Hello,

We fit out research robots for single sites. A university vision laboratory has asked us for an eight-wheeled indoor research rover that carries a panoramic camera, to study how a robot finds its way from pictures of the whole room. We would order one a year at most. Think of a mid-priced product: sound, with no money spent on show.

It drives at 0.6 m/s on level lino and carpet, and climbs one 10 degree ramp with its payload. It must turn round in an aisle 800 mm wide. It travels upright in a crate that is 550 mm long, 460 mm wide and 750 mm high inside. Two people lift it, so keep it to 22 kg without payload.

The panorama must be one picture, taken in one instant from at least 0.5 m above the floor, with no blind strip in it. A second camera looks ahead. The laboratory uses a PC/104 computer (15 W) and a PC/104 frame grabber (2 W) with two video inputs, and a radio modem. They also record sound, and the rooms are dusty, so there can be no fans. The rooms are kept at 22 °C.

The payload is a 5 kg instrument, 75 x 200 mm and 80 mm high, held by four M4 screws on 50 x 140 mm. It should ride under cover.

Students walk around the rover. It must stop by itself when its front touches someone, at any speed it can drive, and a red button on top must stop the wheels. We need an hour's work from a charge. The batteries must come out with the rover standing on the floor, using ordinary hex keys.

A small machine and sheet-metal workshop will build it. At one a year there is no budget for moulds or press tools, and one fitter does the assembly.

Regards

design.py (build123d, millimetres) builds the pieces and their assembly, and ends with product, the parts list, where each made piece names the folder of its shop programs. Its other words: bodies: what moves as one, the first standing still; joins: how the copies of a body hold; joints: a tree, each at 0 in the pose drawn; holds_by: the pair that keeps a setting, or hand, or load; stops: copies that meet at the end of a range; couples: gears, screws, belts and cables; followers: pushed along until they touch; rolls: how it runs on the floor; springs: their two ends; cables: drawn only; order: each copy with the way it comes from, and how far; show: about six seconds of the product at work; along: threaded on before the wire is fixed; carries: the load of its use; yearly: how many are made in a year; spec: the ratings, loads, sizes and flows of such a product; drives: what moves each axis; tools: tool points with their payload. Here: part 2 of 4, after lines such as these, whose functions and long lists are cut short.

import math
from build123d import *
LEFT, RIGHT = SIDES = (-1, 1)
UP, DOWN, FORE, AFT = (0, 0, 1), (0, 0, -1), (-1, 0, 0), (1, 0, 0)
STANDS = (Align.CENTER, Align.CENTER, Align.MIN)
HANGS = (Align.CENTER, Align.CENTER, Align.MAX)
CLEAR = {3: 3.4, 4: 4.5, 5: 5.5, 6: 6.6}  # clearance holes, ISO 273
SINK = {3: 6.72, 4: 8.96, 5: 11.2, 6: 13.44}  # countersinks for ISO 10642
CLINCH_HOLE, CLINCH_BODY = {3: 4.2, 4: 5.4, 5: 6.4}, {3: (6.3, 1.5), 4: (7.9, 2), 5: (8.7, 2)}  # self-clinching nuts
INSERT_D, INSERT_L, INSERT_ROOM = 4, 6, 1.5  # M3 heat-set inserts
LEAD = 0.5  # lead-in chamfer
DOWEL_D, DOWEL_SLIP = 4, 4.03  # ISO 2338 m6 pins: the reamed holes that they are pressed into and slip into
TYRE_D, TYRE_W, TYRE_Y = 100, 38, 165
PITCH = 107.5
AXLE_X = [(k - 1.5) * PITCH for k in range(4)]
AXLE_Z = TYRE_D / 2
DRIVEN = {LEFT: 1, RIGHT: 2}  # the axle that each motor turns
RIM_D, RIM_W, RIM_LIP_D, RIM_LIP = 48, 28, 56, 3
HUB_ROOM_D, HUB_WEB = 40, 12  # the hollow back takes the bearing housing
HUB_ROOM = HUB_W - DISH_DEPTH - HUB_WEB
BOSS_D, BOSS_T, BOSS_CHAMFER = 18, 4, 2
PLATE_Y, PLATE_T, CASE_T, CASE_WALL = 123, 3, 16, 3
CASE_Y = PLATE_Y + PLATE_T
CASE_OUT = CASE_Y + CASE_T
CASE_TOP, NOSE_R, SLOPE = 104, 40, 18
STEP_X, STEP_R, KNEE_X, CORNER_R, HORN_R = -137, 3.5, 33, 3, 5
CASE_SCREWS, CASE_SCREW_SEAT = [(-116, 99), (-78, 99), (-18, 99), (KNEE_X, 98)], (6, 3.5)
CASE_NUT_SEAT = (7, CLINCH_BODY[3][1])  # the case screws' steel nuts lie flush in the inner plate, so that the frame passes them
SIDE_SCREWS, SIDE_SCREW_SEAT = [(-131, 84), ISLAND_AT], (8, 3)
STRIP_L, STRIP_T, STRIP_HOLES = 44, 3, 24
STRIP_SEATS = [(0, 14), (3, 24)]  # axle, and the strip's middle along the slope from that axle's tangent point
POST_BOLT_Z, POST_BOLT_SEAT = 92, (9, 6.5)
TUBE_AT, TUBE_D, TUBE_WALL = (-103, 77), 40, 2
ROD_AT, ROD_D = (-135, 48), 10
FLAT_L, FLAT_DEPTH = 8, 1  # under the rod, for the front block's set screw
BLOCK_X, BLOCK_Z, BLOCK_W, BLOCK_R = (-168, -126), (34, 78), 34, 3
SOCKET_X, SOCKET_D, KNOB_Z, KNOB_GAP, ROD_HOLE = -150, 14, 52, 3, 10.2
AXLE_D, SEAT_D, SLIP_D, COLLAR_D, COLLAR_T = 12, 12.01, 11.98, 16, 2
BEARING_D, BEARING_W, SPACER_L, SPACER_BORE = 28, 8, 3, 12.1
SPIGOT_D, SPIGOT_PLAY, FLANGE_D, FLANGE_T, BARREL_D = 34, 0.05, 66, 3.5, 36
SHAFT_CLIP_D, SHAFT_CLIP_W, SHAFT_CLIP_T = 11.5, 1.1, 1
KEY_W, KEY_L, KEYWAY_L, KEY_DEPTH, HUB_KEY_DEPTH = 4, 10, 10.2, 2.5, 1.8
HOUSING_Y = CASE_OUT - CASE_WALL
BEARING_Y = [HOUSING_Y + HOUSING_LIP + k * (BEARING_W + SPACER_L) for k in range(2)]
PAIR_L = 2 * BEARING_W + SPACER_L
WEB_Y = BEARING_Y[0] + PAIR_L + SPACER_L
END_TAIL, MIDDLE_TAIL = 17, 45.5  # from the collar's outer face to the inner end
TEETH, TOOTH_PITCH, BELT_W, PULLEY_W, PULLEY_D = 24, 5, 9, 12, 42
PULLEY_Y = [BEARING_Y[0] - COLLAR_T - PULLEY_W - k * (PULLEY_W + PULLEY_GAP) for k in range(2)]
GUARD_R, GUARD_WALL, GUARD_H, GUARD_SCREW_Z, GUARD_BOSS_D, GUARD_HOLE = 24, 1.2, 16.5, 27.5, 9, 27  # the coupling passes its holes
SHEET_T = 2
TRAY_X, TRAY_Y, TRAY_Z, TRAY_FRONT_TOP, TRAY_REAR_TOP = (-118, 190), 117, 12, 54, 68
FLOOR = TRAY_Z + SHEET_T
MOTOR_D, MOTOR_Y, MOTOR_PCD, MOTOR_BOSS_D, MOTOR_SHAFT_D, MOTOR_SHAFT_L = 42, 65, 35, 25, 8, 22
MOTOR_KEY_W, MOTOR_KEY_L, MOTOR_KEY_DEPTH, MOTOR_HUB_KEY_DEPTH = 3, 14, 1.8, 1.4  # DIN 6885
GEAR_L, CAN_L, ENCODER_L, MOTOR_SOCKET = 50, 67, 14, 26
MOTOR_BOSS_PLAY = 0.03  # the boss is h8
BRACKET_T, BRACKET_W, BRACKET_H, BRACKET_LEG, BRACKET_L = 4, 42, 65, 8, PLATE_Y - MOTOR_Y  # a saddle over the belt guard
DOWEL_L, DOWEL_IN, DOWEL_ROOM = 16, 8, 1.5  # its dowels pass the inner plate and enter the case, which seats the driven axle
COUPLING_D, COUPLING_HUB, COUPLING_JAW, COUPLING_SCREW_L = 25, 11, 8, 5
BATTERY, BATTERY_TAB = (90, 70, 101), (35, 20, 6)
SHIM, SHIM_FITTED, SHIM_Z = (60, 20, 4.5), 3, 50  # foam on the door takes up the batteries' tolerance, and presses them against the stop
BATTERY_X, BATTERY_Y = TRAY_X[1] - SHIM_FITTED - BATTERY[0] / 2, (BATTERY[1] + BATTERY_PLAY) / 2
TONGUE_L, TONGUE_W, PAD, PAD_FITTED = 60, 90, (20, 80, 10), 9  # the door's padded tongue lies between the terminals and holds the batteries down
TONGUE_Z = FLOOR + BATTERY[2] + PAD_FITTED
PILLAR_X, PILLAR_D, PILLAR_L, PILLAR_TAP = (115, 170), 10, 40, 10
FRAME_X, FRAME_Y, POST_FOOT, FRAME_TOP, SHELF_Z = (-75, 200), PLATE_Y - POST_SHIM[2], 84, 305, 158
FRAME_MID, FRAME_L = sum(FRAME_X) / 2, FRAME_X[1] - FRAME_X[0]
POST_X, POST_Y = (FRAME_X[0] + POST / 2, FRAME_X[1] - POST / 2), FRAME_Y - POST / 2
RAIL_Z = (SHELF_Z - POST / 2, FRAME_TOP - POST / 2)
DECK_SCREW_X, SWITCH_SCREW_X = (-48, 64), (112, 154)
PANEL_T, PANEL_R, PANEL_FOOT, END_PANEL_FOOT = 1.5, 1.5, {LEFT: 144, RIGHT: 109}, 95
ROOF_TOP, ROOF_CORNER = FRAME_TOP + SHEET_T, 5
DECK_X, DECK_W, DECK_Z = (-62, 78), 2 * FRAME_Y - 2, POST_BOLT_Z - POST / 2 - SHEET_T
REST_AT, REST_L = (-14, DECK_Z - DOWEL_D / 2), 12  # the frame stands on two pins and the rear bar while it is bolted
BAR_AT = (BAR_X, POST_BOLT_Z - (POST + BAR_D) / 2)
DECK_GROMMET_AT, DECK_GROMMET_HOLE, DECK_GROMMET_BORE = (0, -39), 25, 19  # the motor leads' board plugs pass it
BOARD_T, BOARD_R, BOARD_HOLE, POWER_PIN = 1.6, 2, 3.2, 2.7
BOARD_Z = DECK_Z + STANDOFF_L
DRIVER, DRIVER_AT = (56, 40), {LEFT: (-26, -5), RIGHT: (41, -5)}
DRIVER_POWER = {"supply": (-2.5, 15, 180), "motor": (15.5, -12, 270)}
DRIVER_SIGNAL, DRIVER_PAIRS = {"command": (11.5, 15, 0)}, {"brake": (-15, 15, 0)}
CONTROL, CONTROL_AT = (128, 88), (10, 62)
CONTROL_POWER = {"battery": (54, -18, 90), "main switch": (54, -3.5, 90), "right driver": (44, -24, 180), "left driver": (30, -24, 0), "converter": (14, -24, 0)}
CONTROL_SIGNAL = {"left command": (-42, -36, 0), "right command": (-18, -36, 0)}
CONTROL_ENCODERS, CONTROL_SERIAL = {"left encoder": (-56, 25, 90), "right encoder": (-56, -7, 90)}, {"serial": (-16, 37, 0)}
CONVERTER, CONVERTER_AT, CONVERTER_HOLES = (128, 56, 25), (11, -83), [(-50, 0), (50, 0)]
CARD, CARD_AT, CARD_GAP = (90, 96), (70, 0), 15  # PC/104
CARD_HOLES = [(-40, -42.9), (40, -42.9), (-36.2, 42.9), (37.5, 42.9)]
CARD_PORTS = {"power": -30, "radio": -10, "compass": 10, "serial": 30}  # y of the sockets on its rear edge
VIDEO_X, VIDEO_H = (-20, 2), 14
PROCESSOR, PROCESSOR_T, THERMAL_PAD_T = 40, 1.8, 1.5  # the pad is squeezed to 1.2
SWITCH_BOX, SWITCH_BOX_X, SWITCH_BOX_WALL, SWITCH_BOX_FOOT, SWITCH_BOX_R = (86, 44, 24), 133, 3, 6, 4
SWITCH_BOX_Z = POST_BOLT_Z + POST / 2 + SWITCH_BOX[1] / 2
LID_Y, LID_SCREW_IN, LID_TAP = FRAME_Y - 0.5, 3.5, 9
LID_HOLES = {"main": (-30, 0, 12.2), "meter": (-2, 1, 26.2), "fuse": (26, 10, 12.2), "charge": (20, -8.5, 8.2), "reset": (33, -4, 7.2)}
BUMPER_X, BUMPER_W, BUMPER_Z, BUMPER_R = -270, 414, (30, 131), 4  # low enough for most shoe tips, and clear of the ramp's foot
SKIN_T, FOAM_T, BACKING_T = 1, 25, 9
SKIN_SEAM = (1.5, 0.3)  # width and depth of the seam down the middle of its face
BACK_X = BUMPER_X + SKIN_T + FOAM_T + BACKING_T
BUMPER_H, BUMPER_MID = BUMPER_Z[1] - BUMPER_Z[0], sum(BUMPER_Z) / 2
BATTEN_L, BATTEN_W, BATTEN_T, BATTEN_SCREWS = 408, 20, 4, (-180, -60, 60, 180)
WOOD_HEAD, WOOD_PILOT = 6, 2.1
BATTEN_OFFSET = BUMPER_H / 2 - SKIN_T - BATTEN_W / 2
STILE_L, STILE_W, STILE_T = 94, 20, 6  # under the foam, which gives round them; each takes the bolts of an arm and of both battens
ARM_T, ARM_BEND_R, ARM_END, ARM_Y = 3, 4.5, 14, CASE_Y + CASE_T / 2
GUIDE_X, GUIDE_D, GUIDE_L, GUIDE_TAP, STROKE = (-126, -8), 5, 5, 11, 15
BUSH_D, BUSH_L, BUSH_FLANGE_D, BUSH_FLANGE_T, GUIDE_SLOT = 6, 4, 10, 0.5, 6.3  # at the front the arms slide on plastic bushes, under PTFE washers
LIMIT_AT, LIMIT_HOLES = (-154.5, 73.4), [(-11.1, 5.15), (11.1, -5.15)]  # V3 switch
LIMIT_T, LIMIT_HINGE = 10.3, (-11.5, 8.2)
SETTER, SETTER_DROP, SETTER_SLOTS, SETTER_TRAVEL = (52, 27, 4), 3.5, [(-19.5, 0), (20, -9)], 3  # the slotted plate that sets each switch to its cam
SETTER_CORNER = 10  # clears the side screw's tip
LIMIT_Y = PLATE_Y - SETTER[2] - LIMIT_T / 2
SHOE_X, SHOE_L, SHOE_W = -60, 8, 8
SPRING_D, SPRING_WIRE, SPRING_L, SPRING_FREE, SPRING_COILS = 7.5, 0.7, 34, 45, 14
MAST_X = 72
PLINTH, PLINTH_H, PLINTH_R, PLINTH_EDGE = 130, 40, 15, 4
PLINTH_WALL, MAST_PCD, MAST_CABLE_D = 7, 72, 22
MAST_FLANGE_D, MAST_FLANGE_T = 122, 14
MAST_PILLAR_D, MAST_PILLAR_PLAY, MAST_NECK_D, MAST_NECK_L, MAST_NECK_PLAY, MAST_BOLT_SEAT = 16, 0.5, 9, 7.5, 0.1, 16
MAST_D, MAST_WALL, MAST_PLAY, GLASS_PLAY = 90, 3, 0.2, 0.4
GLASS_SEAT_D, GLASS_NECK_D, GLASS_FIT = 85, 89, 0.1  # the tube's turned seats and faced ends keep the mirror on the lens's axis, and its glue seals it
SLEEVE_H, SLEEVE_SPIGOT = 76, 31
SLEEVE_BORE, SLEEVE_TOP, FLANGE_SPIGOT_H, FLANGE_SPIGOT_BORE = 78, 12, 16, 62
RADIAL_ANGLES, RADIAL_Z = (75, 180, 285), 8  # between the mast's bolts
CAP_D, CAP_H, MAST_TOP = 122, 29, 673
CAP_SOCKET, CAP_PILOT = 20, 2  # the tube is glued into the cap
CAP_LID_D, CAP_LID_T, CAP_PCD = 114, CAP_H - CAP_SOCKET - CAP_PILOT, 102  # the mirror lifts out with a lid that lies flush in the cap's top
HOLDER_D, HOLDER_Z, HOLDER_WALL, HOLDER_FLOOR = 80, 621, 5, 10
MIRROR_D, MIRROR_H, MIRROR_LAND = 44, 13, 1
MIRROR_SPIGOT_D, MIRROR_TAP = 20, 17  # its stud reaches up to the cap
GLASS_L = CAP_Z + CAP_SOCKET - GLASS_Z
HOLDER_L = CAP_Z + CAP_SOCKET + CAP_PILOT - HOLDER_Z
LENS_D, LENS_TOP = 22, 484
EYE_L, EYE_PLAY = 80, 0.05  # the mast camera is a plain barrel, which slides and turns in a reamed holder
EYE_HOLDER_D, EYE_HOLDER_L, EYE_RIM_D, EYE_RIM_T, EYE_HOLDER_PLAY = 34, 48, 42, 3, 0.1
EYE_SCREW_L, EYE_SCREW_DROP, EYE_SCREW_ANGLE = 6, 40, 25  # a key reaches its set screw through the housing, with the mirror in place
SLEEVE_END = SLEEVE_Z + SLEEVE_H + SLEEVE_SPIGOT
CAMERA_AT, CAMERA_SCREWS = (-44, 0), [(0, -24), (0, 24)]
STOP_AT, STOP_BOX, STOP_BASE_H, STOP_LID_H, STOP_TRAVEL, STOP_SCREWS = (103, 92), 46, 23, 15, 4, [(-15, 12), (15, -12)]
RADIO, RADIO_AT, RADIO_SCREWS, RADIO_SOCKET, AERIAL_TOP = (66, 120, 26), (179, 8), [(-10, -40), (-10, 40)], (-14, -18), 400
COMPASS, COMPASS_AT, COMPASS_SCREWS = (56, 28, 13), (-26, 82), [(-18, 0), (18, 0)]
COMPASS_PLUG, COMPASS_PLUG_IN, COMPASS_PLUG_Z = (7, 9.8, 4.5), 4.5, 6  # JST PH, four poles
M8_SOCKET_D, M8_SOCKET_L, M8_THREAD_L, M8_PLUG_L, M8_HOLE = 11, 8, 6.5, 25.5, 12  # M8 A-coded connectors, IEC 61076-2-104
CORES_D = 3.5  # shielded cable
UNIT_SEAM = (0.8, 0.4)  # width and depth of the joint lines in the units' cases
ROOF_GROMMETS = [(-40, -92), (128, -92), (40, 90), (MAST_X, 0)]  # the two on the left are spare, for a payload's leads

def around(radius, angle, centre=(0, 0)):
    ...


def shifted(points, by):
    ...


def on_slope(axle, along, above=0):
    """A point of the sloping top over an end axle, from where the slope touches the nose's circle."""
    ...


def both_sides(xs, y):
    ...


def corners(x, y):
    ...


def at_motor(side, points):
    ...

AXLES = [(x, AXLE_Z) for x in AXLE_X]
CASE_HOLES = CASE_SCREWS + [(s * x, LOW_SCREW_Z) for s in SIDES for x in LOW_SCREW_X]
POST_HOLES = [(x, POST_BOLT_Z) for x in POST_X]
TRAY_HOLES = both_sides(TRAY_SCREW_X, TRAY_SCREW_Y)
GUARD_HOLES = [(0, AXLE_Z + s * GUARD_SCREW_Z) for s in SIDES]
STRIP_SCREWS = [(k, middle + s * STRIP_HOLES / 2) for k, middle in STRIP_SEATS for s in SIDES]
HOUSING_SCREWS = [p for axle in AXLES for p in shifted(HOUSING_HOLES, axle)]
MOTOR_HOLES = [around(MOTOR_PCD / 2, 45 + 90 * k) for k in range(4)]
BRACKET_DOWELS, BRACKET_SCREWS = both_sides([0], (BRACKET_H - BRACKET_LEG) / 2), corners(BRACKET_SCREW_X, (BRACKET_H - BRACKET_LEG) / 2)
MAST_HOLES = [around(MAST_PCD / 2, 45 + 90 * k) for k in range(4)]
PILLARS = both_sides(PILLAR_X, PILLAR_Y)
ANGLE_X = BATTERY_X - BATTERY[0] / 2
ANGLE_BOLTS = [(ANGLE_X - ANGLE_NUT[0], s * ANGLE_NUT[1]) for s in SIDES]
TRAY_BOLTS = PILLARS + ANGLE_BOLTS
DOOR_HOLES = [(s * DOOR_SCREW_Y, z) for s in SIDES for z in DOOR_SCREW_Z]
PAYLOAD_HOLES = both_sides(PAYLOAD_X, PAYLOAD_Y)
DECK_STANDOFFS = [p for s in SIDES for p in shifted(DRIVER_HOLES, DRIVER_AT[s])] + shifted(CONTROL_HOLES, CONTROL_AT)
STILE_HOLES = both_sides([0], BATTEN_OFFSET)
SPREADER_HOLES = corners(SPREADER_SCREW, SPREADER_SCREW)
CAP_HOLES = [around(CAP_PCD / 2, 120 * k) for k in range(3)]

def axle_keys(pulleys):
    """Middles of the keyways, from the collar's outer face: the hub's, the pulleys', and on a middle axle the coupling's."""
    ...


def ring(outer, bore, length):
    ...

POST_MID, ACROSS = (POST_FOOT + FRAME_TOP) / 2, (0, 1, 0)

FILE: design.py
def setter_blank():
    with BuildSketch() as blank:
        with Locations((0, -SETTER_DROP)):
            Rectangle(*SETTER[:2])
        chamfer(blank.vertices().group_by(Axis.X)[-1].sort_by(Axis.Y)[-1], SETTER_CORNER)
        fillet(blank.vertices(), CORNER_R)
        with Locations(*SETTER_SLOTS):
            SlotCenterToCenter(SETTER_TRAVEL, CLEAR[3], rotation=90, mode=Mode.SUBTRACT)
    return blank.sketch


def make_switch_plate():
    with BuildPart() as plate:
        extrude(setter_blank(), SETTER[2])
        with Locations(*LIMIT_HOLES):
            Hole(3 / 2)
    return plate.part


def make_spring_shoe():
    with BuildPart() as shoe:
        Box(SHOE_L, SHOE_W, SHOE_W, align=HANGS)
        Hole(3 / 2)
    return shoe.part


def make_bumper_spring():
    return ring(SPRING_D, SPRING_D - 2 * SPRING_WIRE, SPRING_L)


def bumper_core():
    with BuildSketch() as core:
        RectangleRounded(BUMPER_W - 2 * SKIN_T, BUMPER_H - 2 * SKIN_T, BUMPER_R - SKIN_T)
    return core.sketch


BATTEN_HOLES = [(y, s * BATTEN_OFFSET) for s in SIDES for y in BATTEN_SCREWS]


def make_bumper_backing():
    with BuildPart() as backing:
        extrude(bumper_core(), BACKING_T)
        with Locations(*BATTEN_HOLES):
            Hole(WOOD_PILOT / 2)
        with Locations(*corners(ARM_Y, BATTEN_OFFSET)):
            Hole(CLEAR[5] / 2)
    return backing.part


def make_bumper_foam():
    with BuildPart() as foam:
        extrude(bumper_core(), FOAM_T)
    return foam.part


def bumper_form(wall):
    """The padded beam, with a wall of skin over it."""
    with BuildPart() as form:
        with BuildSketch():
            RectangleRounded(BUMPER_W - 2 * (SKIN_T - wall), BUMPER_H - 2 * (SKIN_T - wall), BUMPER_R - SKIN_T + wall)
        extrude(amount=BACKING_T + FOAM_T + wall)
        fillet(form.edges().group_by(Axis.Z)[-1], 2 + wall)
    return form.part


def make_bumper_skin():
    with BuildPart() as skin:
        add(bumper_form(SKIN_T))
        add(bumper_form(0), mode=Mode.SUBTRACT)
        with Locations((0, 0, BACKING_T + FOAM_T + SKIN_T)):
            Box(SKIN_SEAM[0], BUMPER_H, SKIN_SEAM[1], align=HANGS, mode=Mode.SUBTRACT)
    return skin.part


def make_bumper_batten():
    with BuildPart() as batten:
        Box(BATTEN_L, BATTEN_W, BATTEN_T, align=HANGS)
        with Locations(*[(y, 0) for y in BATTEN_SCREWS]):
            CounterSinkHole(CLEAR[3] / 2, WOOD_HEAD / 2, counter_sink_angle=90)
        with GridLocations(2 * ARM_Y, 0, 2, 1):
            Hole(CLEAR[5] / 2)
    return batten.part


def make_bumper_stile():
    with BuildPart() as stile:
        Box(STILE_W, STILE_L, STILE_T, align=STANDS)
        with Locations(*STILE_HOLES):
            Hole(5 / 2)
    return stile.part


# ---------------------------------------------------------------- mast

def plinth_outline():
    with BuildSketch() as outline:
        RectangleRounded(PLINTH, PLINTH, PLINTH_R)
    return outline.sketch


def plinth_room():
    with BuildSketch() as room:
        RectangleRounded(PLINTH - 2 * PLINTH_WALL, PLINTH - 2 * PLINTH_WALL, PLINTH_R - PLINTH_WALL)
    return room.sketch


def make_plinth():
    with BuildPart() as plinth:
        extrude(plinth_outline(), PLINTH_H)
        fillet(plinth.edges().group_by(Axis.Z)[-1], PLINTH_EDGE)
        extrude(plinth_room(), PLINTH_H - PLINTH_WALL, mode=Mode.SUBTRACT)
        Hole(MAST_CABLE_D / 2)
        with Locations(*MAST_HOLES):
            Hole((MAST_PILLAR_D + MAST_PILLAR_PLAY) / 2)
    return plinth.part


def make_mast_pillar():
    with BuildPart() as pillar:
        Cylinder(MAST_PILLAR_D / 2, PLINTH_H, align=STANDS)
        Cylinder((MAST_NECK_D - MAST_NECK_PLAY) / 2, PLINTH_H + MAST_NECK_L, align=STANDS)
        chamfer(pillar.edges().group_by(Axis.Z)[0] + pillar.edges().group_by(Axis.Z)[-1], 0.3)
        Hole(CLEAR[5] / 2)
    return pillar.part


def radial(radius, z, angles=RADIAL_ANGLES):
    """Planes that face outward round the mast."""
    return [Plane((*around(radius, a), z), z_dir=(*around(1, a), 0)) for a in angles]


def make_mast_flange():
    spigot, top = (SLEEVE_BORE - MAST_PLAY) / 2, MAST_FLANGE_T + FLANGE_SPIGOT_H
    with BuildPart() as flange:
        Cylinder(MAST_FLANGE_D / 2, MAST_FLANGE_T, align=STANDS)
        chamfer(flange.edges().filter_by(GeomType.CIRCLE), LEAD)
        Cylinder(spigot, top, align=STANDS)
        chamfer(flange.edges().group_by(Axis.Z)[-1], 2 * LEAD)
        with Locations((0, 0, top)):
            CounterBoreHole(MAST_CABLE_D / 2, FLANGE_SPIGOT_BORE / 2, FLANGE_SPIGOT_H)
            with Locations(*MAST_HOLES):
                CounterBoreHole(MAST_NECK_D / 2, MAST_BOLT_SEAT / 2, top - MAST_NECK_L)  # the housing hides the bolts' heads
        with Locations(*radial(spigot, MAST_FLANGE_T + RADIAL_Z)):
            Hole(INSERT_D / 2, FLANGE_SPIGOT_H)
    return flange.part


def make_camera_housing():
    top = SLEEVE_H + SLEEVE_SPIGOT
    with BuildPart() as housing:
        Cylinder(MAST_D / 2, SLEEVE_H, align=STANDS)
        Cylinder((GLASS_SEAT_D - GLASS_FIT) / 2, top, align=STANDS)
        chamfer(housing.edges().group_by(Axis.Z)[-1], 2 * LEAD)
        with Locations(Plane((0, 0, 0), z_dir=DOWN)):
            CounterSinkHole(SLEEVE_BORE / 2, SLEEVE_BORE / 2 + LEAD, top - SLEEVE_TOP, 90)
        with Locations((0, 0, top)):
            CounterBoreHole(EYE_HOLDER_D / 2, EYE_RIM_D / 2, EYE_RIM_T)
        with Locations(*radial(MAST_D / 2, RADIAL_Z)):
            CounterSinkHole(CLEAR[3] / 2, SINK[3] / 2, 10, 90)
        with Locations(*radial(MAST_D / 2, top - EYE_SCREW_DROP, [EYE_SCREW_ANGLE])):
            Hole(CLEAR[4] / 2, 10)
    return housing.part


def make_camera_holder():
    """It centres the camera in the housing that carries tube and mirror. Origin: its top; the set screw lies along x."""
    body = (EYE_HOLDER_D - EYE_HOLDER_PLAY) / 2
    with BuildPart() as holder:
        Cylinder(body, EYE_HOLDER_L, align=HANGS)
        chamfer(holder.edges().group_by(Axis.Z)[0], LEAD)
        Cylinder((EYE_RIM_D - GLASS_PLAY) / 2, EYE_RIM_T, align=HANGS)
        with Locations(Plane((0, 0, -EYE_HOLDER_L), z_dir=DOWN)):
            CounterSinkHole(LENS_D / 2, LENS_D / 2 + LEAD, counter_sink_angle=90)
        with Locations(*radial(body, -EYE_SCREW_DROP, [0])):
            Hole(4 / 2, body)
    return holder.part


def make_clear_tube():
    with BuildPart() as tube:
        Cylinder(MAST_D / 2, GLASS_L - CAP_SOCKET, align=STANDS)
        Cylinder(GLASS_NECK_D / 2, GLASS_L, align=STANDS)
        chamfer(tube.edges().group_by(Axis.Z)[-1], LEAD)
        with Locations(Plane((0, 0, 0), z_dir=DOWN)):
            Hole(MAST_D / 2 - MAST_WALL)
            CounterSinkHole(GLASS_SEAT_D / 2, GLASS_SEAT_D / 2 + LEAD, SLEEVE_SPIGOT, 90)
    return tube.part


def make_mast_cap():
    socket = (GLASS_NECK_D + GLASS_FIT) / 2
    with BuildPart() as cap:
        Cylinder(CAP_D / 2, CAP_H, align=STANDS)
        chamfer(cap.edges().filter_by(GeomType.CIRCLE), 2 * LEAD)
        with Locations(Plane((0, 0, 0), z_dir=DOWN)):
            Hole(socket, CAP_SOCKET)
            Hole(HOLDER_D / 2, CAP_SOCKET + CAP_PILOT)
        chamfer(cap.edges().group_by(Axis.Z)[0].sort_by(SortBy.RADIUS)[0], 2 * LEAD)
        with Locations((0, 0, CAP_H)):
            Hole((CAP_LID_D + GLASS_PLAY) / 2, CAP_LID_T)
            with Locations(*CAP_HOLES):
                Hole(INSERT_D / 2, CAP_LID_T + INSERT_L + INSERT_ROOM)
    return cap.part


def make_cap_lid():
    """Origin: the middle of its top."""
    with BuildPart() as lid:
        Cylinder(CAP_LID_D / 2, CAP_LID_T, align=HANGS)
        chamfer(lid.edges().filter_by(GeomType.CIRCLE), LEAD)
        CounterSinkHole(CLEAR[6] / 2, SINK[6] / 2, counter_sink_angle=90)
        with Locations(*CAP_HOLES):
            CounterSinkHole(CLEAR[3] / 2, SINK[3] / 2, counter_sink_angle=90)
    return lid.part


def make_mirror_holder():
    with BuildPart() as holder:
        Cylinder((HOLDER_D - MAST_PLAY) / 2, HOLDER_L, align=STANDS)
        chamfer(holder.edges().filter_by(GeomType.CIRCLE), LEAD)
        with Locations((0, 0, HOLDER_L)):
            CounterBoreHole(MIRROR_SPIGOT_D / 2, HOLDER_D / 2 - HOLDER_WALL, HOLDER_L - HOLDER_FLOOR)
    return holder.part


MIRROR_SAG = MIRROR_H - MIRROR_LAND
MIRROR_R = ((MIRROR_D / 2) ** 2 + MIRROR_SAG**2) / (2 * MIRROR_SAG)  # a spherical cap


def make_mirror():
    """Origin: the back, which lies on the holder; the dome hangs below."""
    with BuildPart() as dome:
        with BuildSketch(Plane.XZ):
            with BuildLine():
                Polyline((0, -MIRROR_H), (0, 0), (MIRROR_D / 2, 0), (MIRROR_D / 2, -MIRROR_LAND))
                RadiusArc((MIRROR_D / 2, -MIRROR_LAND), (0, -MIRROR_H), MIRROR_R)
            make_face()
        revolve(axis=Axis.Z)
        Cylinder((MIRROR_SPIGOT_D - MAST_PLAY / 2) / 2, HOLDER_L, align=STANDS)
        chamfer(dome.edges().group_by(Axis.Z)[-1], LEAD)
        with Locations((0, 0, HOLDER_L)):
            Hole(6 / 2, MIRROR_TAP)
    return dome.part


# ---------------------------------------------------------------- standard parts

HEX_KEY = {3: 2, 4: 2.5, 5: 3, 6: 4}


def socket_screw(d, length, head, top):
    """head: its outline (r, z) from the shank outward and up to z = top."""
    with BuildPart() as screw:
        with BuildSketch(Plane.XZ):
            Polygon((0, top), (0, -length), (0.38 * d, -length), (d / 2, -length + 0.12 * d), *head, align=None)
        revolve(axis=Axis.Z)
        with BuildSketch(Plane.XY.offset(top)):
            RegularPolygon(HEX_KEY[d] / 2, 6, major_radius=False)
        extrude(amount=-0.35 * d, mode=Mode.SUBTRACT)
    return screw.part


def button_screw(d, length):  # ISO 7380
    r, high = {3: 5.7, 4: 7.6, 5: 9.5, 6: 10.5}[d] / 2, 0.55 * d
    with BuildPart() as screw:
        add(socket_screw(d, length, [(d / 2, 0), (r, 0), (r, high)], high))
        fillet(screw.edges().filter_by(GeomType.CIRCLE).group_by(Axis.Z)[-1], 0.8 * high)
    return screw.part


def cap_screw(d, length):  # ISO 4762
    r = {3: 5.5, 4: 7, 5: 8.5}[d] / 2
    return socket_screw(d, length, [(d / 2, 0), (r, 0), (r, 0.9 * d), (r - 0.1 * d, d)], d)


def sunk_screw(d, length, head=None):  # ISO 10642
    r = (head or SINK[d]) / 2
    return socket_screw(d, length, [(d / 2, d / 2 - r), (r, 0)], 0)


def set_screw(d, length):  # ISO 4026
    return socket_screw(d, length, [(d / 2, 0)], 0)


def make_camera_set_screw():
    """Its nylon tip is drawn in one with it"""
    with BuildPart() as screw:
        add(set_screw(4, EYE_SCREW_L - 1))
        with Locations((0, 0, -EYE_SCREW_L)):
            Cylinder(1, 1, align=STANDS)
    return screw.part


def make_guide_screw():
    return socket_screw(4, 8, [(2, 0), (GUIDE_D / 2, 0), (GUIDE_D / 2, GUIDE_L), (4.5, GUIDE_L), (4.5, GUIDE_L + 2.5), (4, GUIDE_L + 3)], GUIDE_L + 3)


def make_guide_bush():
    with BuildPart() as bush_body:
        Cylinder(BUSH_FLANGE_D / 2, BUSH_FLANGE_T, align=STANDS)
        Cylinder(BUSH_D / 2, BUSH_L, align=STANDS)
        Hole(GUIDE_D / 2 + 0.02)
    return bush_body.part


def hexagon(flats, bore, high, stud=0):
    with BuildPart() as nut:
        with BuildSketch():
            RegularPolygon(flats / 2, 6, major_radius=False)
        extrude(amount=high)
        with Locations((0, 0, high)):
            Hole(bore / 2, high / 2 if stud else high)
        if stud:
            Cylinder(bore / 2, stud, align=HANGS)
    return nut.part


def dowel(length):  # ISO 2338
    with BuildPart() as pin:
        Cylinder(DOWEL_D / 2, length, align=STANDS)
        chamfer(pin.edges().filter_by(GeomType.CIRCLE), 0.1 * DOWEL_D)
    return pin.part


def clinch_nut(d):
    with BuildPart() as nut:
        Cylinder(CLINCH_BODY[d][0] / 2, CLINCH_BODY[d][1], align=STANDS)
        Cylinder(CLINCH_HOLE[d] / 2, 0.9, align=HANGS)
        Hole(d / 2)
    return nut.part


def make_insert():
    with BuildPart() as insert:
        Cylinder(INSERT_D / 2, INSERT_L, align=HANGS)
        Hole(3 / 2)
    return insert.part


def bearing_ring(outer, bore):
    with BuildPart() as race:
        add(ring(outer, bore, BEARING_W))
        chamfer([edge for edge in race.edges().filter_by(GeomType.CIRCLE) if round(2 * edge.radius, 1) in (AXLE_D, BEARING_D)], 0.3)
    return race.part


def make_key():
    with BuildPart() as key:
        with BuildSketch():
            SlotOverall(KEY_L, KEY_W)
        extrude(amount=KEY_W)
    return key.part


def circlip(outer, inner, thickness, lug_r):
    with BuildPart() as clip:
        with BuildSketch():
            Circle(outer / 2)
            Circle(inner / 2, mode=Mode.SUBTRACT)
            with PolarLocations(lug_r, 2, 155, 100):
                Circle(1.6)
                Circle(0.8, mode=Mode.SUBTRACT)  # for the pliers
            Polygon((0, 0), around(outer, 192), around(outer, 168), align=None, mode=Mode.SUBTRACT)
        extrude(amount=thickness)
    return clip.part


def grommet(hole, bore):
    with BuildPart() as body:
        with Locations((0, 0, SHEET_T)):
            Cylinder(hole / 2 + 2.5, 2, align=STANDS)
        fillet(body.edges().group_by(Axis.Z)[-1], 1.2)
        Cone(hole / 2 - 0.5, hole / 2 + 0.8, 3, align=HANGS)  # the nose that snaps through
        Cylinder(hole / 2, SHEET_T, align=STANDS)
        Hole(bore / 2)
    return body.part


# ---------------------------------------------------------------- bought units

def make_tyre():
    rim, r, side = RIM_D / 2, TYRE_D / 2, TYRE_W / 2
    with BuildPart() as tyre:
        with BuildSketch(Plane.XZ) as section:
            with BuildLine():
                Polyline((RIM_LIP_D / 2 + 1, RIM_W / 2), (rim, RIM_W / 2), (rim, -RIM_W / 2), (RIM_LIP_D / 2 + 1, -RIM_W / 2))
                for s in SIDES:
                    wall = ThreePointArc((RIM_LIP_D / 2 + 1, s * RIM_W / 2), (r - 11, s * side), (r - 1.5, s * (side - 6)))
                ThreePointArc((r - 1.5, 6 - side), (r, 0), wall @ 1)
            make_face()
            with Locations(*[(r, z) for z in (-10, -3.5, 3.5, 10)]):
                Rectangle(3.6, 1.2, mode=Mode.SUBTRACT)  # tread grooves
        revolve(axis=Axis.Z)
    return tyre.part


PITCH_R = TEETH * TOOTH_PITCH / (2 * math.pi)
BELT_LAND, BELT_BACK, BELT_TEETH = 0.57, 1.17, round(TEETH + 2 * PITCH / TOOTH_PITCH)


def make_pulley():
    with BuildPart() as pulley:
        with BuildSketch():
            Circle(PITCH_R - BELT_LAND)
            with PolarLocations(PITCH_R - BELT_LAND - 0.5, TEETH):
                Circle(1.65, mode=Mode.SUBTRACT)
        extrude(amount=PULLEY_W)
        with Locations((0, 0, 0.5), (0, 0, PULLEY_W - 0.5)):
            Cylinder(PULLEY_D / 2, 1)
        Hole(AXLE_D / 2)
        Box(AXLE_D / 2 + HUB_KEY_DEPTH, KEY_W, PULLEY_W, align=(Align.MIN, Align.CENTER, Align.MIN), mode=Mode.SUBTRACT)
    return pulley.part


def make_belt():
    with BuildPart() as belt:
        with BuildSketch():
            with Locations((PITCH / 2, 0)):
                SlotCenterToCenter(PITCH, 2 * (PITCH_R + BELT_BACK))
                SlotCenterToCenter(PITCH, 2 * (PITCH_R - BELT_LAND), mode=Mode.SUBTRACT)
            teeth, turn, r = [], TEETH * TOOTH_PITCH / 2, PITCH_R - BELT_LAND - 0.3
            for k in range(BELT_TEETH):
                back, s = divmod(k * TOOTH_PITCH, PITCH + turn)
                x, y = (s, r) if s <= PITCH else around(r, 90 - 180 * (s - PITCH) / turn, (PITCH, 0))
                teeth.append((PITCH - x, -y) if back else (x, y))
            with Locations(*teeth):
                Circle(1.45)
        extrude(amount=BELT_W / 2, both=True)
    return belt.part


def make_gear_head():
    with BuildPart() as head:
        Cylinder(MOTOR_D / 2, GEAR_L, align=HANGS)
        chamfer(head.edges().filter_by(GeomType.CIRCLE), 0.4)
        Cylinder((MOTOR_BOSS_D - MOTOR_BOSS_PLAY) / 2, 2.5, align=STANDS)
        Hole(MOTOR_SHAFT_D / 2 + 0.1, 8)
        with Locations(*MOTOR_HOLES):
            Hole(4 / 2, 8)
    return head.part


def make_motor():
    with BuildPart() as motor:
        with Locations((0, 0, -GEAR_L)):
            Cylinder(MOTOR_D / 2 - 0.1, CAN_L, align=HANGS)
        fillet(motor.edges().group_by(Axis.Z)[0], 1.2)
        with Locations((0, 0, -GEAR_L - CAN_L - ENCODER_L / 2)):
            Cylinder(MOTOR_D / 2 - 2, ENCODER_L)
            Box(MOTOR_SOCKET, 18, 11, align=(Align.MIN, Align.CENTER, Align.CENTER))  # keyed plug of motor and encoder
    return motor.part


def make_motor_shaft():
    with BuildPart() as shaft:
        with Locations((0, 0, MOTOR_SHAFT_L)):
            Cylinder(MOTOR_SHAFT_D / 2, MOTOR_SHAFT_L + 8, align=HANGS)
        chamfer(shaft.edges().group_by(Axis.Z)[-1], 0.4)
        with BuildSketch(Plane.YZ.offset(MOTOR_SHAFT_D / 2 - MOTOR_KEY_DEPTH)):
            with Locations((0, MOTOR_SHAFT_L - 1 - MOTOR_KEY_L / 2)):
                SlotOverall(MOTOR_KEY_L, MOTOR_KEY_W, rotation=90)  # its key comes fitted
        extrude(amount=MOTOR_KEY_W)
    return shaft.part


def coupling_jaws(count, first, width):
    with BuildSketch() as jaws:
        for k in range(count):
            middle = first + 360 * k / count
            Polygon((0, 0), around(COUPLING_D, middle - width / 2), around(COUPLING_D, middle + width / 2), align=None)
        Circle(COUPLING_D / 2, mode=Mode.INTERSECT)
        Circle(AXLE_D / 2 + 0.5, mode=Mode.SUBTRACT)
    return jaws.sketch


def coupling_hub(bore, key, key_depth, first):
    """Origin: the face that its jaws stand on."""
    with BuildPart() as hub:
        Cylinder(COUPLING_D / 2, COUPLING_HUB, align=HANGS)
        extrude(coupling_jaws(2, first, 60), COUPLING_JAW - 0.5, dir=UP)
        Hole(bore / 2)
        Box(bore / 2 + key_depth, key, COUPLING_HUB, align=(Align.MIN, Align.CENTER, Align.MAX), mode=Mode.SUBTRACT)
        with Locations(Plane((0, 0, -COUPLING_HUB / 2), z_dir=AFT)):
            Cylinder(4 / 2, COUPLING_D, align=STANDS, mode=Mode.SUBTRACT)  # a set screw bears on the key
    return hub.part


def make_coupling_spider():
    with BuildPart() as spider:
        extrude(coupling_jaws(4, 45, 30), COUPLING_JAW, dir=UP)
        Cylinder(AXLE_D / 2 + 0.5, COUPLING_JAW, align=STANDS)
        Hole(AXLE_D / 2 - 2)
    return spider.part


def make_battery():
    x, y, high = BATTERY_TAB
    with BuildPart() as battery:
        Box(*BATTERY, align=STANDS)
        fillet(battery.edges().filter_by(Axis.Z), 3)
        with Locations((-x, y, BATTERY[2]), (x, y, BATTERY[2])):
            Box(10, 10, 1, align=STANDS)
            Box(4.8, 0.8, high, align=STANDS)
    return battery.part

def make_converter():
    with BuildPart() as case:
        Box(*CONVERTER, align=STANDS)
        with Locations(Plane.XZ.offset(CONVERTER[1] / 2)):
            with Locations((0, 0.7 * CONVERTER[2])):
                with GridLocations(6, 0, 19, 1):
                    Box(2.5, 8, 2, mode=Mode.SUBTRACT)  # vents
        with Locations(*[(s * 55, 12, CONVERTER[2]) for s in SIDES]):
            Box(10, 16, 3, align=STANDS)  # input and output plugs
        with Locations(*CONVERTER_HOLES):
            Hole(3 / 2, 6)
    return case.part


def plug(width, depth, high):
    """A keyed board socket with its plug pushed in."""
    with BuildPart() as body:
        Box(width, depth, 0.7 * high, align=STANDS)
        Box(width - 1.6, depth - 1.2, high, align=STANDS)
        chamfer(body.edges().filter_by(Axis.Z).group_by(Axis.X)[0], 0.7)
    return body.part


def make_computer_parts():
    with BuildPart() as parts:
        with Locations((0, 0, -BOARD_T)):
            Box(PROCESSOR, PROCESSOR, PROCESSOR_T, align=HANGS)
        with Locations((-8, 5)):
            with GridLocations(14, 26, 3, 2):
                Box(10, 22, 1.2, align=STANDS)  # memory
        with Locations((0, -40)):
            Box(66, 6, CARD_GAP, align=STANDS)  # the stack's bus
        with Locations(*[(CARD[0] / 2 - 4, y) for y in CARD_PORTS.values()]):
            Box(12, 13, 8, align=STANDS)
    return parts.part


def make_thermal_pad():
    with BuildPart() as pad:
        Box(PROCESSOR, PROCESSOR, THERMAL_PAD_T, align=STANDS)
    return pad.part


def make_grabber_parts():
    with BuildPart() as parts:
        with Locations(*[(x, 0) for x in VIDEO_X]):
            Cylinder(5.5, VIDEO_H, align=STANDS)
        with Locations((20, 22), (-15, 25), (22, -20)):
            Box(18, 18, 2.5, align=STANDS)
    return parts.part


def make_limit_switch():
    length, high = 27.8, 15.9
    with BuildPart() as body:
        Box(length, high, LIMIT_T, align=STANDS)
        fillet(body.edges().filter_by(Axis.Z), 1)
        with Locations(*[(*LIMIT_HINGE, z) for z in (1.2, LIMIT_T - 1.2)]):
            Box(3, 2, 2.4)
        with Locations((*LIMIT_HINGE, LIMIT_T / 2)):
            Cylinder(0.8, LIMIT_T - 2, mode=Mode.SUBTRACT)
        with Locations(*LIMIT_HOLES):
            Hole(3.1 / 2)
        with Locations((-9, -high / 2 - 3.5, LIMIT_T / 2)):
            Box(0.5, 9, 4.8)  # common
        with Locations(*[(length / 2 + 3.5, y, LIMIT_T / 2) for y in (4.5, -1.5)]):
            Box(9, 0.5, 4.8)  # normally closed, normally open
    return body.part


def make_limit_lever():
    length, roller = 25, 4.8
    with BuildPart() as lever:
        with Locations(Location((*LIMIT_HINGE, LIMIT_T / 2), (0, 0, 6.9))):
            Cylinder(0.7, LIMIT_T - 2.2)
            with Locations((length / 2, 0.65)):
                Box(length, 0.5, 4.4)
            with Locations((length, 2.1, -1.95), (length, 2.1, 1.95)):
                Box(3, 3.4, 0.5)
            with Locations((length, 1.2 + roller / 2)):
                Cylinder(roller / 2, 3.2)
                Cylinder(0.8, 4.4)
    return lever.part


def make_knob():
    with BuildPart() as knob:
        with BuildSketch(Plane.XY.offset(8)) as star:
            Circle(12.5)
            with PolarLocations(14, 7):
                Circle(3.75, mode=Mode.SUBTRACT)
            fillet(star.vertices(), 1.5)
        extrude(amount=8)
        Cylinder(6, 8, align=STANDS)
        Cylinder(5 / 2, 16, align=HANGS)
    return knob.part


# The panel switches' levers and plungers are drawn in one with their bodies
TAG_Z = {"main": -29.5, "meter": -26, "fuse": -28, "charge": -13, "reset": -19}  # the terminals' ends, behind the lid's face
MAIN_TAGS = (0, -9.5)


def make_main_switch():
    with BuildPart() as switch:
        with Locations((0, 0, -PANEL_T)):
            Box(17.5, 29, 20, align=HANGS)
            fillet(switch.edges().filter_by(Axis.Z), 1.5)
            Cylinder(6, 12, align=STANDS)
        with Locations(Location((0, 0, 8), (-13, 0, 0))):
            Cone(1.8, 2.5, 12, align=STANDS)
        with Locations(*[(0, y, TAG_Z["main"]) for y in MAIN_TAGS]):
            Box(6.3, 0.8, 8, align=STANDS)
    return switch.part


def make_meter():
    with BuildPart() as meter:
        Box(30, 32, 4, align=STANDS)
        fillet(meter.edges().filter_by(Axis.Z), 1.5)
        with Locations((0, 5, 4)):
            Box(26, 18, 3, mode=Mode.SUBTRACT)
        Cylinder(13, 20, align=HANGS)
        with Locations(*[(s * 4, 0, TAG_Z["meter"]) for s in SIDES]):
            Cylinder(1.5, 8, align=STANDS)
    return meter.part


def make_meter_window():
    with BuildPart() as window:
        with Locations((0, 5, 3)):
            Box(26, 18, 1)
    return window.part


def make_fuse_holder():
    with BuildPart() as holder:
        Cylinder(7.5, 2, align=STANDS)
        Cylinder(5.5, 8, align=STANDS)
        fillet(holder.edges().group_by(Axis.Z)[-1], 1)
        Cylinder(6, 22, align=HANGS)
        with Locations(*[(s * 3, 0, TAG_Z["fuse"]) for s in SIDES]):
            Box(0.8, 4.8, 8, align=STANDS)
    return holder.part


def make_charge_socket():
    with BuildPart() as socket:
        Cylinder(5, 2, align=STANDS)
        Cylinder(4, 8, align=HANGS)
        Cylinder(3.25, -TAG_Z["charge"], align=HANGS)
        with Locations((0, 0, 2)):
            Hole(2.8, 9)
            Cylinder(1, 9, align=HANGS)
    return socket.part


def make_reset_button():
    with BuildPart() as button:
        with Locations((0, 0, -PANEL_T)):
            Cylinder(4.75, 12.5, align=HANGS)
            Cylinder(3.5, PANEL_T + 4, align=STANDS)
        Cylinder(2, 8, align=STANDS)
        with Locations(*[(s * 2, 0, TAG_Z["reset"]) for s in SIDES]):
            Box(2, 0.6, 6, align=STANDS)
    return button.part


def m8_socket():
    """It hangs under a unit's floor."""
    with BuildPart() as socket:
        Cylinder(M8_SOCKET_D / 2, M8_SOCKET_L, align=HANGS)
        with BuildSketch(Plane.XY.offset(-M8_SOCKET_L)):
            Circle(8 / 2)
            Circle(2.7, mode=Mode.SUBTRACT)  # the contacts' carrier
            with Locations((2.7, 0)):
                Rectangle(1, 0.9)  # its keyway
        extrude(amount=M8_THREAD_L + 0.5, mode=Mode.SUBTRACT)
    return socket.part


def make_unit_plug():
    """Moulded round its cable, which runs on to the contacts at the origin, the socket's mouth. Its threaded ring is drawn in one with it"""
    with BuildPart() as body:
        with BuildSketch(Plane.XZ):
            Polygon((CORES_D / 2, 0), (2.8, 0), (2.8, -M8_THREAD_L), (3.6, -M8_THREAD_L), (4, 0.4 - M8_THREAD_L), (4, 0), (5, 0), (5, 6), (4.5, 6), (4.5, 16), (3, M8_PLUG_L),
                    (CORES_D / 2, M8_PLUG_L), align=None)
        revolve(axis=Axis.Z)
        with Locations((2.8, 0, 0)):
            Box(1, 0.7, M8_THREAD_L, align=HANGS)  # key
    return body.part


def make_mast_camera():
    with BuildPart() as camera:
        Cylinder((LENS_D - EYE_PLAY) / 2, EYE_L, align=STANDS)
        chamfer(camera.edges().filter_by(GeomType.CIRCLE), LEAD)
        with Locations((0, 0, EYE_L)):
            CounterSinkHole(6, 8.5, 3, 90)
        add(m8_socket())
    return camera.part


CAMERA_FOOT, CAMERA_NECK, CAMERA_LENS = 16, 40, (-52, 53, 27)  # heights; the lens's front x, height and diameter
CAMERA_ROWS = [(34, 68, 13, 3), (20, 70, 16, 4), (-10, 64, 25, 7), (-28, 46, 26, 10), (-38, 32, 26, 11)]  # x, width, height, corner
CAMERA_BASE, CAMERA_BASE_X, CAMERA_SKIRT, CAMERA_CONE = (54, 76), 18, (60, 6), (34, 29)  # the last two: diameter and height
CAMERA_PANEL_RIM, CAMERA_NUB, CAMERA_NUB_AT = 2, (6, 3), (17, 27)


def make_camera_stand():
    with BuildPart() as stand:
        with BuildSketch():
            with Locations((CAMERA_BASE_X, 0)):
                RectangleRounded(*CAMERA_BASE, 10)
        extrude(amount=CAMERA_FOOT)
        fillet(stand.edges().group_by(Axis.Z)[-1], 2)
        Cylinder(CAMERA_SKIRT[0] / 2, CAMERA_SKIRT[1], align=STANDS)
        with Locations((0, 0, CAMERA_SKIRT[1])):
            Cone(CAMERA_SKIRT[0] / 2, CAMERA_CONE[0] / 2, CAMERA_CONE[1], align=STANDS)
        fillet(stand.edges().group_by(Axis.Z)[-1], 3)
        Cylinder(12, CAMERA_NECK, align=STANDS)
        with Locations(*CAMERA_SCREWS):
            Hole(3 / 2, 6)
        add(m8_socket())
    return stand.part


def camera_section(row, inset=0):
    x, width, high, corner = CAMERA_ROWS[row]
    with BuildSketch(Plane.YZ.offset(x)) as section:
        with Locations((0, CAMERA_NECK + high / 2)):
            RectangleRounded(width - 2 * inset, high - 2 * inset, corner - inset)
    return section.sketch


def make_camera_head():
    front, axis, d = CAMERA_LENS
    with BuildPart() as head:
        loft([camera_section(row) for row in range(len(CAMERA_ROWS))], ruled=True)
        extrude(camera_section(2, -1), UNIT_SEAM[0] / 2, both=True, mode=Mode.SUBTRACT)  # the seam behind the nose
        extrude(camera_section(2, UNIT_SEAM[1]), UNIT_SEAM[0] / 2, both=True)
        extrude(camera_section(0, CAMERA_PANEL_RIM), UNIT_SEAM[0], dir=FORE, mode=Mode.SUBTRACT)  # the sunk panel in its tail
        with Locations(*[(x, y, CAMERA_NECK) for x, y in both_sides(CAMERA_NUB_AT[:1], CAMERA_NUB_AT[1])]):
            Cylinder(CAMERA_NUB[0] / 2, CAMERA_NUB[1], align=HANGS)  # screw heads under the tail
        fillet(head.edges().group_by(Axis.Z)[0], 1.5)
        with Locations(Plane((front, 0, axis + 1), z_dir=FORE)):
            Cylinder(d / 2, 36, align=HANGS)
            Hole(d / 2 - 3, 3)
    return head.part


def make_camera_glass():
    with BuildPart() as glass:
        with Locations(Plane((CAMERA_LENS[0] + 3, 0, CAMERA_LENS[1] + 1), z_dir=FORE)):
            Cylinder(CAMERA_LENS[2] / 2 - 3, 1.5, align=STANDS)
    return glass.part


def make_stop_base():
    with BuildPart() as base:
        Box(STOP_BOX, STOP_BOX, STOP_BASE_H, align=STANDS)
        fillet(base.edges().filter_by(Axis.Z), 3)
        with Locations((0, 0, STOP_BASE_H)):
            Cylinder(8, STOP_LID_H + 13, align=STANDS)  # contact block and collar
            Cylinder(6.1, 10, align=STANDS, mode=Mode.SUBTRACT)
            Cylinder(4.1, STOP_LID_H + 13, align=STANDS, mode=Mode.SUBTRACT)
        with Locations(*STOP_SCREWS):
            Hole(3 / 2, 6)
        with BuildSketch(Plane((0, STOP_BOX / 2, STOP_BASE_H / 2), z_dir=ACROSS)):
            Circle(8)
            Circle(7, mode=Mode.SUBTRACT)  # knock-out for a cable
        extrude(amount=-0.6, mode=Mode.SUBTRACT)
        add(m8_socket())
    return base.part


def make_stop_lid():
    with BuildPart() as lid:
        Box(STOP_BOX, STOP_BOX, STOP_LID_H, align=STANDS)
        fillet(lid.edges().filter_by(Axis.Z), 3)
        fillet(lid.edges().group_by(Axis.Z)[-1], 1.5)
        Hole(8)
    return lid.part


def make_stop_button():
    """Origin: the top of the lid."""
    with BuildPart() as button:
        with BuildSketch(Plane.XZ):
            Polygon((0, -7), (6, -7), (6, -5), (4, -5), (4, 13 + STOP_TRAVEL), (8.2, 13 + STOP_TRAVEL), (8.2, 8), (9.5, 8), (10.5, 14), (10.5, 31), (14, 33), (14, 35), (0, 35), align=None)
        revolve(axis=Axis.Z)
    return button.part


def make_radio():
    with BuildPart() as radio:
        Box(*RADIO, align=STANDS)
        fillet(radio.edges().filter_by(Axis.X), 2)
        with Locations((14, -RADIO[1] / 2, 17)):
            Box(15, 2, 6, mode=Mode.SUBTRACT)  # status window
        with Locations(*RADIO_SCREWS):
            Hole(3 / 2, 6)
        with Locations(RADIO_SOCKET):
            add(m8_socket())  # supply and data
    return radio.part


def make_radio_sockets():
    """For a second aerial and for setting the radio up; both stand empty."""
    with BuildPart() as sockets:
        with Locations(Plane((-6, RADIO[1] / 2, 16), z_dir=ACROSS)):
            Cylinder(6, 2, align=STANDS)  # coaxial
            Cylinder(4.8, 7, align=STANDS)
            Cylinder(4, 14, mode=Mode.SUBTRACT)
        with BuildSketch(Plane((17, RADIO[1] / 2, 10), x_dir=AFT, z_dir=ACROSS)) as shell:
            Trapezoid(17, 8, 80)  # nine-way D socket
            fillet(shell.vertices(), 2)
            offset(amount=-0.8, mode=Mode.SUBTRACT)
        extrude(amount=4)
    return sockets.part


def make_radio_window():
    with BuildPart() as window:
        with Locations((14, -RADIO[1] / 2 + 0.5, 17)):
            Box(15, 1, 6)
    return window.part


def make_aerial():
    """Origin: where its elbow meets the radio's side."""
    with BuildPart() as aerial:
        with Locations(Plane.XZ):
            Cylinder(4, 10, align=STANDS)
        with Locations((0, -6, 0)):
            Cylinder(3, 24, align=STANDS)
            Cone(2.5, 1.8, AERIAL_TOP - ROOF_TOP - RADIO[2] / 2, align=STANDS)
        fillet(aerial.edges().group_by(Axis.Z)[-1], 1.2)
    return aerial.part


def make_compass():
    with BuildPart() as compass:
        Box(*COMPASS, align=STANDS)
        fillet(compass.edges().filter_by(Axis.Z), 5)
        fillet(compass.edges().group_by(Axis.Z)[-1], 2.5)
        with BuildSketch(Plane.XY.offset(COMPASS[2] / 2)):
            Rectangle(*COMPASS[:2])
            RectangleRounded(COMPASS[0] - 2 * UNIT_SEAM[1], COMPASS[1] - 2 * UNIT_SEAM[1], 5 - UNIT_SEAM[1], mode=Mode.SUBTRACT)  # the seam between its shells
        extrude(amount=UNIT_SEAM[0], mode=Mode.SUBTRACT)
        with Locations(*COMPASS_SCREWS):
            Hole(3 / 2, 6)
        add(make_compass_plug(), mode=Mode.SUBTRACT)  # its socket
    return compass.part


def make_compass_plug():
    with BuildPart() as body:
        with Locations((COMPASS[0] / 2 - COMPASS_PLUG_IN + COMPASS_PLUG[0] / 2, 0, COMPASS_PLUG_Z)):
            Box(*COMPASS_PLUG)
        chamfer(body.edges().filter_by(Axis.X).group_by(Axis.Z)[0], 1)  # key
    return body.part


# ---------------------------------------------------------------- where the copies lie

def on(x, y, z, way=UP, along=None):
    """A place whose z axis points that way."""
    return Location(Plane((x, y, z), x_dir=along or (AFT if abs(way[0]) < 0.9 else ACROSS), z_dir=way))


def out(side):
    return (0, side, 0)


def on_side(points, y, sign=1):
    """Places at (x, z) on both sides that face outward, or inward."""
    return [on(x, s * y, z, out(s * sign)) for s in SIDES for x, z in points]


def on_drive(points, y):
    """Places round each driven axle that face outward."""
    return [on(x, s * y, z, out(s)) for s in SIDES for x, z in at_motor(s, points)]


def level(points, z, way=UP):
    return [on(x, y, z, way) for x, y in points]


def on_axle(side, k, y, sign=1):
    """On an axle, x toward its keys; neighbours stand half a tooth apart."""
    x, z = around(1, 180 / TEETH * (k % 2))
    return on(AXLE_X[k], side * y, AXLE_Z, out(side * sign), (x, 0, z))


def on_axles(*ys, among=range(4)):
    return [on_axle(s, k, y) for s in SIDES for k in among for y in ys]


def upright(y):
    """For what is drawn in the rover's (x, z)."""
    return on(0, y, 0, out(LEFT))


def on_lid(name, z=0, sign=1):
    return on(SWITCH_BOX_X + LID_HOLES[name][0], -LID_Y - z, SWITCH_BOX_Z + LID_HOLES[name][1], out(LEFT * sign))


def on_mast(z):
    return [on(MAST_X, 0, z)]


def plugs(at, table):
    return [Location((at[0] + x, at[1] + y, BOARD_Z + BOARD_T), (0, 0, turn)) for x, y, turn in table.values()]


def on_slopes(seats):
    return [on(x, s * ARM_Y, z, (-math.sin(math.radians(SLOPE)), 0, math.cos(math.radians(SLOPE))), (math.cos(math.radians(SLOPE)), 0, math.sin(math.radians(SLOPE))))
            for s in SIDES for x, z in (on_slope(k, along, STRIP_T) for k, along in seats)]


def on_posts(*places):
    return [on(POST_X[end], side * POST_Y, POST_MID, (FORE, AFT)[end], UP) for end, side in places]


ENDS, MIDDLES = (0, 3), (1, 2)
POSTS = {"Post": [(0, RIGHT), (1, LEFT)], "Mirrored post": [(0, LEFT), (1, RIGHT)]}  # end and side
MAST_BOLTS, SPREADER_BOLTS = shifted(MAST_HOLES, (MAST_X, 0)), shifted(SPREADER_HOLES, CARD_AT)
EYE_HOLDER = on(MAST_X, 0, SLEEVE_END, UP, (*around(1, EYE_SCREW_ANGLE), 0))
STUB_Y = BEARING_Y[0] - MIDDLE_TAIL
MOTORS = [on(AXLE_X[DRIVEN[s]], s * MOTOR_Y, AXLE_Z, out(s), (-s, 0, 0)) for s in SIDES]
LIMITS = [on(LIMIT_AT[0], s * LIMIT_Y + LIMIT_T / 2, LIMIT_AT[1], out(LEFT)) for s in SIDES]
BEAM = on(BACK_X, 0, BUMPER_MID, FORE, out(LEFT))
LID = on(SWITCH_BOX_X, PANEL_T - LID_Y, SWITCH_BOX_Z, out(LEFT))
AT = {
    "Left case": [upright(-CASE_Y)], "Right case": [upright(CASE_Y)],
    "Left inner plate": [upright(-PLATE_Y)], "Right inner plate": [upright(PLATE_Y)], "Rest pin": on_side([REST_AT], CASE_Y, -1),
    "Case screw": on_side(CASE_HOLES, CASE_OUT - CASE_SCREW_SEAT[1]), "Side screw": on_side(SIDE_SCREWS, CASE_OUT - SIDE_SCREW_SEAT[1]),
    "Case nut": on_side(CASE_HOLES, PLATE_Y + CASE_NUT_SEAT[1], -1), "Side nut": on_side(SIDE_SCREWS, PLATE_Y, -1),
    "Cap strip": on_slopes(STRIP_SEATS), "Strip screw": on_slopes(STRIP_SCREWS),
    "Cross tube": [on(TUBE_AT[0], 0, TUBE_AT[1], ACROSS)], "Tube plug": on_side([TUBE_AT], PLATE_Y), "Tube screw": on_side([TUBE_AT], CASE_Y),
    "Rear bar": [on(BAR_AT[0], 0, BAR_AT[1], ACROSS)], "Bar screw": on_side([BAR_AT], CASE_Y),
    "Front rod": [on(ROD_AT[0], 0, ROD_AT[1], ACROSS, DOWN)], "Rod screw": on_side([ROD_AT], CASE_Y),
    "Front block": [on(SOCKET_X, 0, BLOCK_Z[0])], "Block set screw": [on(ROD_AT[0], 0, ROD_AT[1] - ROD_D / 2 + FLAT_DEPTH - 8, DOWN)],
    "Clamp knob": [on(BLOCK_X[0] - KNOB_GAP, 0, KNOB_Z, FORE)], "Knob nut": [on(BLOCK_X[0], 0, KNOB_Z, FORE)],
    "Bearing housing": on_side(AXLES, HOUSING_Y), "Housing screw": on_side(HOUSING_SCREWS, CASE_OUT + FLANGE_T),
    "Bearing outer ring": on_axles(*BEARING_Y), "Bearing inner ring": on_axles(*BEARING_Y),
    "Bearing spacer": on_axles(*[y + BEARING_W for y in BEARING_Y]), "Bore circlip": on_axles(BEARING_Y[0] + PAIR_L),
    "End axle": on_axles(BEARING_Y[0], among=ENDS), "Middle axle": on_axles(BEARING_Y[0], among=MIDDLES),
    "Key": [on_axle(s, k, BEARING_Y[0]) * on(AXLE_D / 2 - KEY_DEPTH, 0, z, AFT, UP)
            for s in SIDES for k in range(4) for z in axle_keys(1 + (k in MIDDLES))[:3 + (k == DRIVEN[s])]],
    "Pulley": on_axles(PULLEY_Y[0]) + on_axles(PULLEY_Y[1], among=MIDDLES), "Pulley spacer": on_axles(PULLEY_Y[1] + PULLEY_W, among=MIDDLES),
    "Shaft circlip": on_axles(PULLEY_Y[0] - SHAFT_CLIP_T, among=ENDS) + on_axles(PULLEY_Y[1] - SHAFT_CLIP_T, among=MIDDLES),
    "Belt": [on(AXLE_X[k], s * (PULLEY_Y[row] + PULLEY_W / 2), AXLE_Z, ACROSS, way) for s in SIDES for k, row, way in ((0, 0, AFT), (2, 1, FORE), (2, 0, AFT))],
    "Hub": on_axles(WEB_Y - HUB_ROOM), "Tyre": on_axles(TYRE_Y),
    "Hub washer": on_axles(WEB_Y + HUB_WEB + BOSS_T), "Wheel screw": on_axles(WEB_Y + HUB_WEB + BOSS_T),
    "Belt guard": on_side([(0, AXLE_Z)], PLATE_Y - GUARD_H), "Guard screw": on_side(GUARD_HOLES, PLATE_Y - GUARD_H, -1),
    "Tray": [on(0, 0, TRAY_Z)], "Tray screw": level(TRAY_HOLES, TRAY_Z, DOWN), "Floor screw": level(TRAY_BOLTS, TRAY_Z, DOWN),
    "Clinch nut": level(ANGLE_BOLTS, FLOOR + SHEET_T) + [on(TRAY_X[1] - SHEET_T, y, z, FORE) for y, z in DOOR_HOLES] + level(PAYLOAD_HOLES, SHELF_Z, DOWN),
    "Motor bracket": MOTORS, "Dowel": on_drive(BRACKET_DOWELS, PLATE_Y - DOWEL_IN), "Saddle screw": on_drive(BRACKET_SCREWS, CASE_Y),
    "Gear head": MOTORS, "Motor": MOTORS, "Motor shaft": [on_axle(s, DRIVEN[s], MOTOR_Y) for s in SIDES],
    "Motor screw": [place * on(x, y, BRACKET_T) for place in MOTORS for x, y in MOTOR_HOLES],
    "Coupling axle hub": [on_axle(s, DRIVEN[s], STUB_Y, -1) for s in SIDES],
    "Coupling motor hub": [on_axle(s, DRIVEN[s], STUB_Y - COUPLING_JAW) for s in SIDES],
    "Coupling spider": [on_axle(s, DRIVEN[s], STUB_Y - COUPLING_JAW) for s in SIDES],
    "Coupling set screw": [on_axle(s, DRIVEN[s], y) * on(key_top + COUPLING_SCREW_L, 0, 0, AFT) for s in SIDES for y, key_top in (
        (STUB_Y + COUPLING_HUB / 2, AXLE_D / 2 - KEY_DEPTH + KEY_W), (STUB_Y - COUPLING_JAW - COUPLING_HUB / 2, MOTOR_SHAFT_D / 2 - MOTOR_KEY_DEPTH + MOTOR_KEY_W))],
    "Battery": [on(BATTERY_X, s * BATTERY_Y, FLOOR, UP, (s, 0, 0)) for s in SIDES],
    "Battery shim": [on(TRAY_X[1], s * BATTERY_Y, SHIM_Z, FORE) for s in SIDES], "Battery pillar": level(PILLARS, FLOOR + PILLAR_L / 2),
    "Battery door": [on(TRAY_X[1], 0, 0)], "Battery screw": [on(TRAY_X[1] + SHEET_T, y, z, AFT) for y, z in DOOR_HOLES],
    "Battery pad": [on(BATTERY_X, 0, TONGUE_Z - PAD[2])], "Battery stop": [on(ANGLE_X, 0, FLOOR, UP, FORE)],
    **{name: on_posts(*places) for name, places in POSTS.items()},
    "Foot rail": level(both_sides([FRAME_MID], POST_Y), POST_BOLT_Z),
    "Shelf rail": level(both_sides([FRAME_MID], POST_Y), RAIL_Z[0]), "Roof rail": level(both_sides([FRAME_MID], POST_Y), RAIL_Z[1]),
    "Shelf end rail": [on(x, 0, RAIL_Z[0], way) for x, way in zip(POST_X, (FORE, AFT))], "Roof end rail": [on(x, 0, RAIL_Z[1], way) for x, way in zip(POST_X, (FORE, AFT))],
    "Post bolt": on_side(POST_HOLES, CASE_OUT - POST_BOLT_SEAT[1]), "Post shim": [on(x, y, z, out(LEFT)) for y in (-FRAME_Y, PLATE_Y) for x, z in POST_HOLES],
    "Deck": [on(0, 0, DECK_Z)], "Deck screw": level(both_sides(DECK_SCREW_X, POST_Y) + shifted(CONVERTER_HOLES, CONVERTER_AT), DECK_Z, DOWN),
    "Standoff": level(DECK_STANDOFFS, DECK_Z) + level(shifted(CARD_HOLES, CARD_AT), SHELF_Z),
    "Deck grommet": level([DECK_GROMMET_AT], DECK_Z), "Grommet": level(ROOF_GROMMETS, FRAME_TOP),
    "Converter": level([CONVERTER_AT], DECK_Z + SHEET_T),
    "Driver board": level(DRIVER_AT.values(), BOARD_Z), "Control board": level([CONTROL_AT], BOARD_Z),
    "Power plug": [p for s in SIDES for p in plugs(DRIVER_AT[s], DRIVER_POWER)] + plugs(CONTROL_AT, CONTROL_POWER),
    "Five-way plug": [p for s in SIDES for p in plugs(DRIVER_AT[s], DRIVER_SIGNAL)] + plugs(CONTROL_AT, CONTROL_SIGNAL),
    "Four-way plug": plugs(CONTROL_AT, CONTROL_ENCODERS), "Three-way plug": plugs(CONTROL_AT, CONTROL_SERIAL),
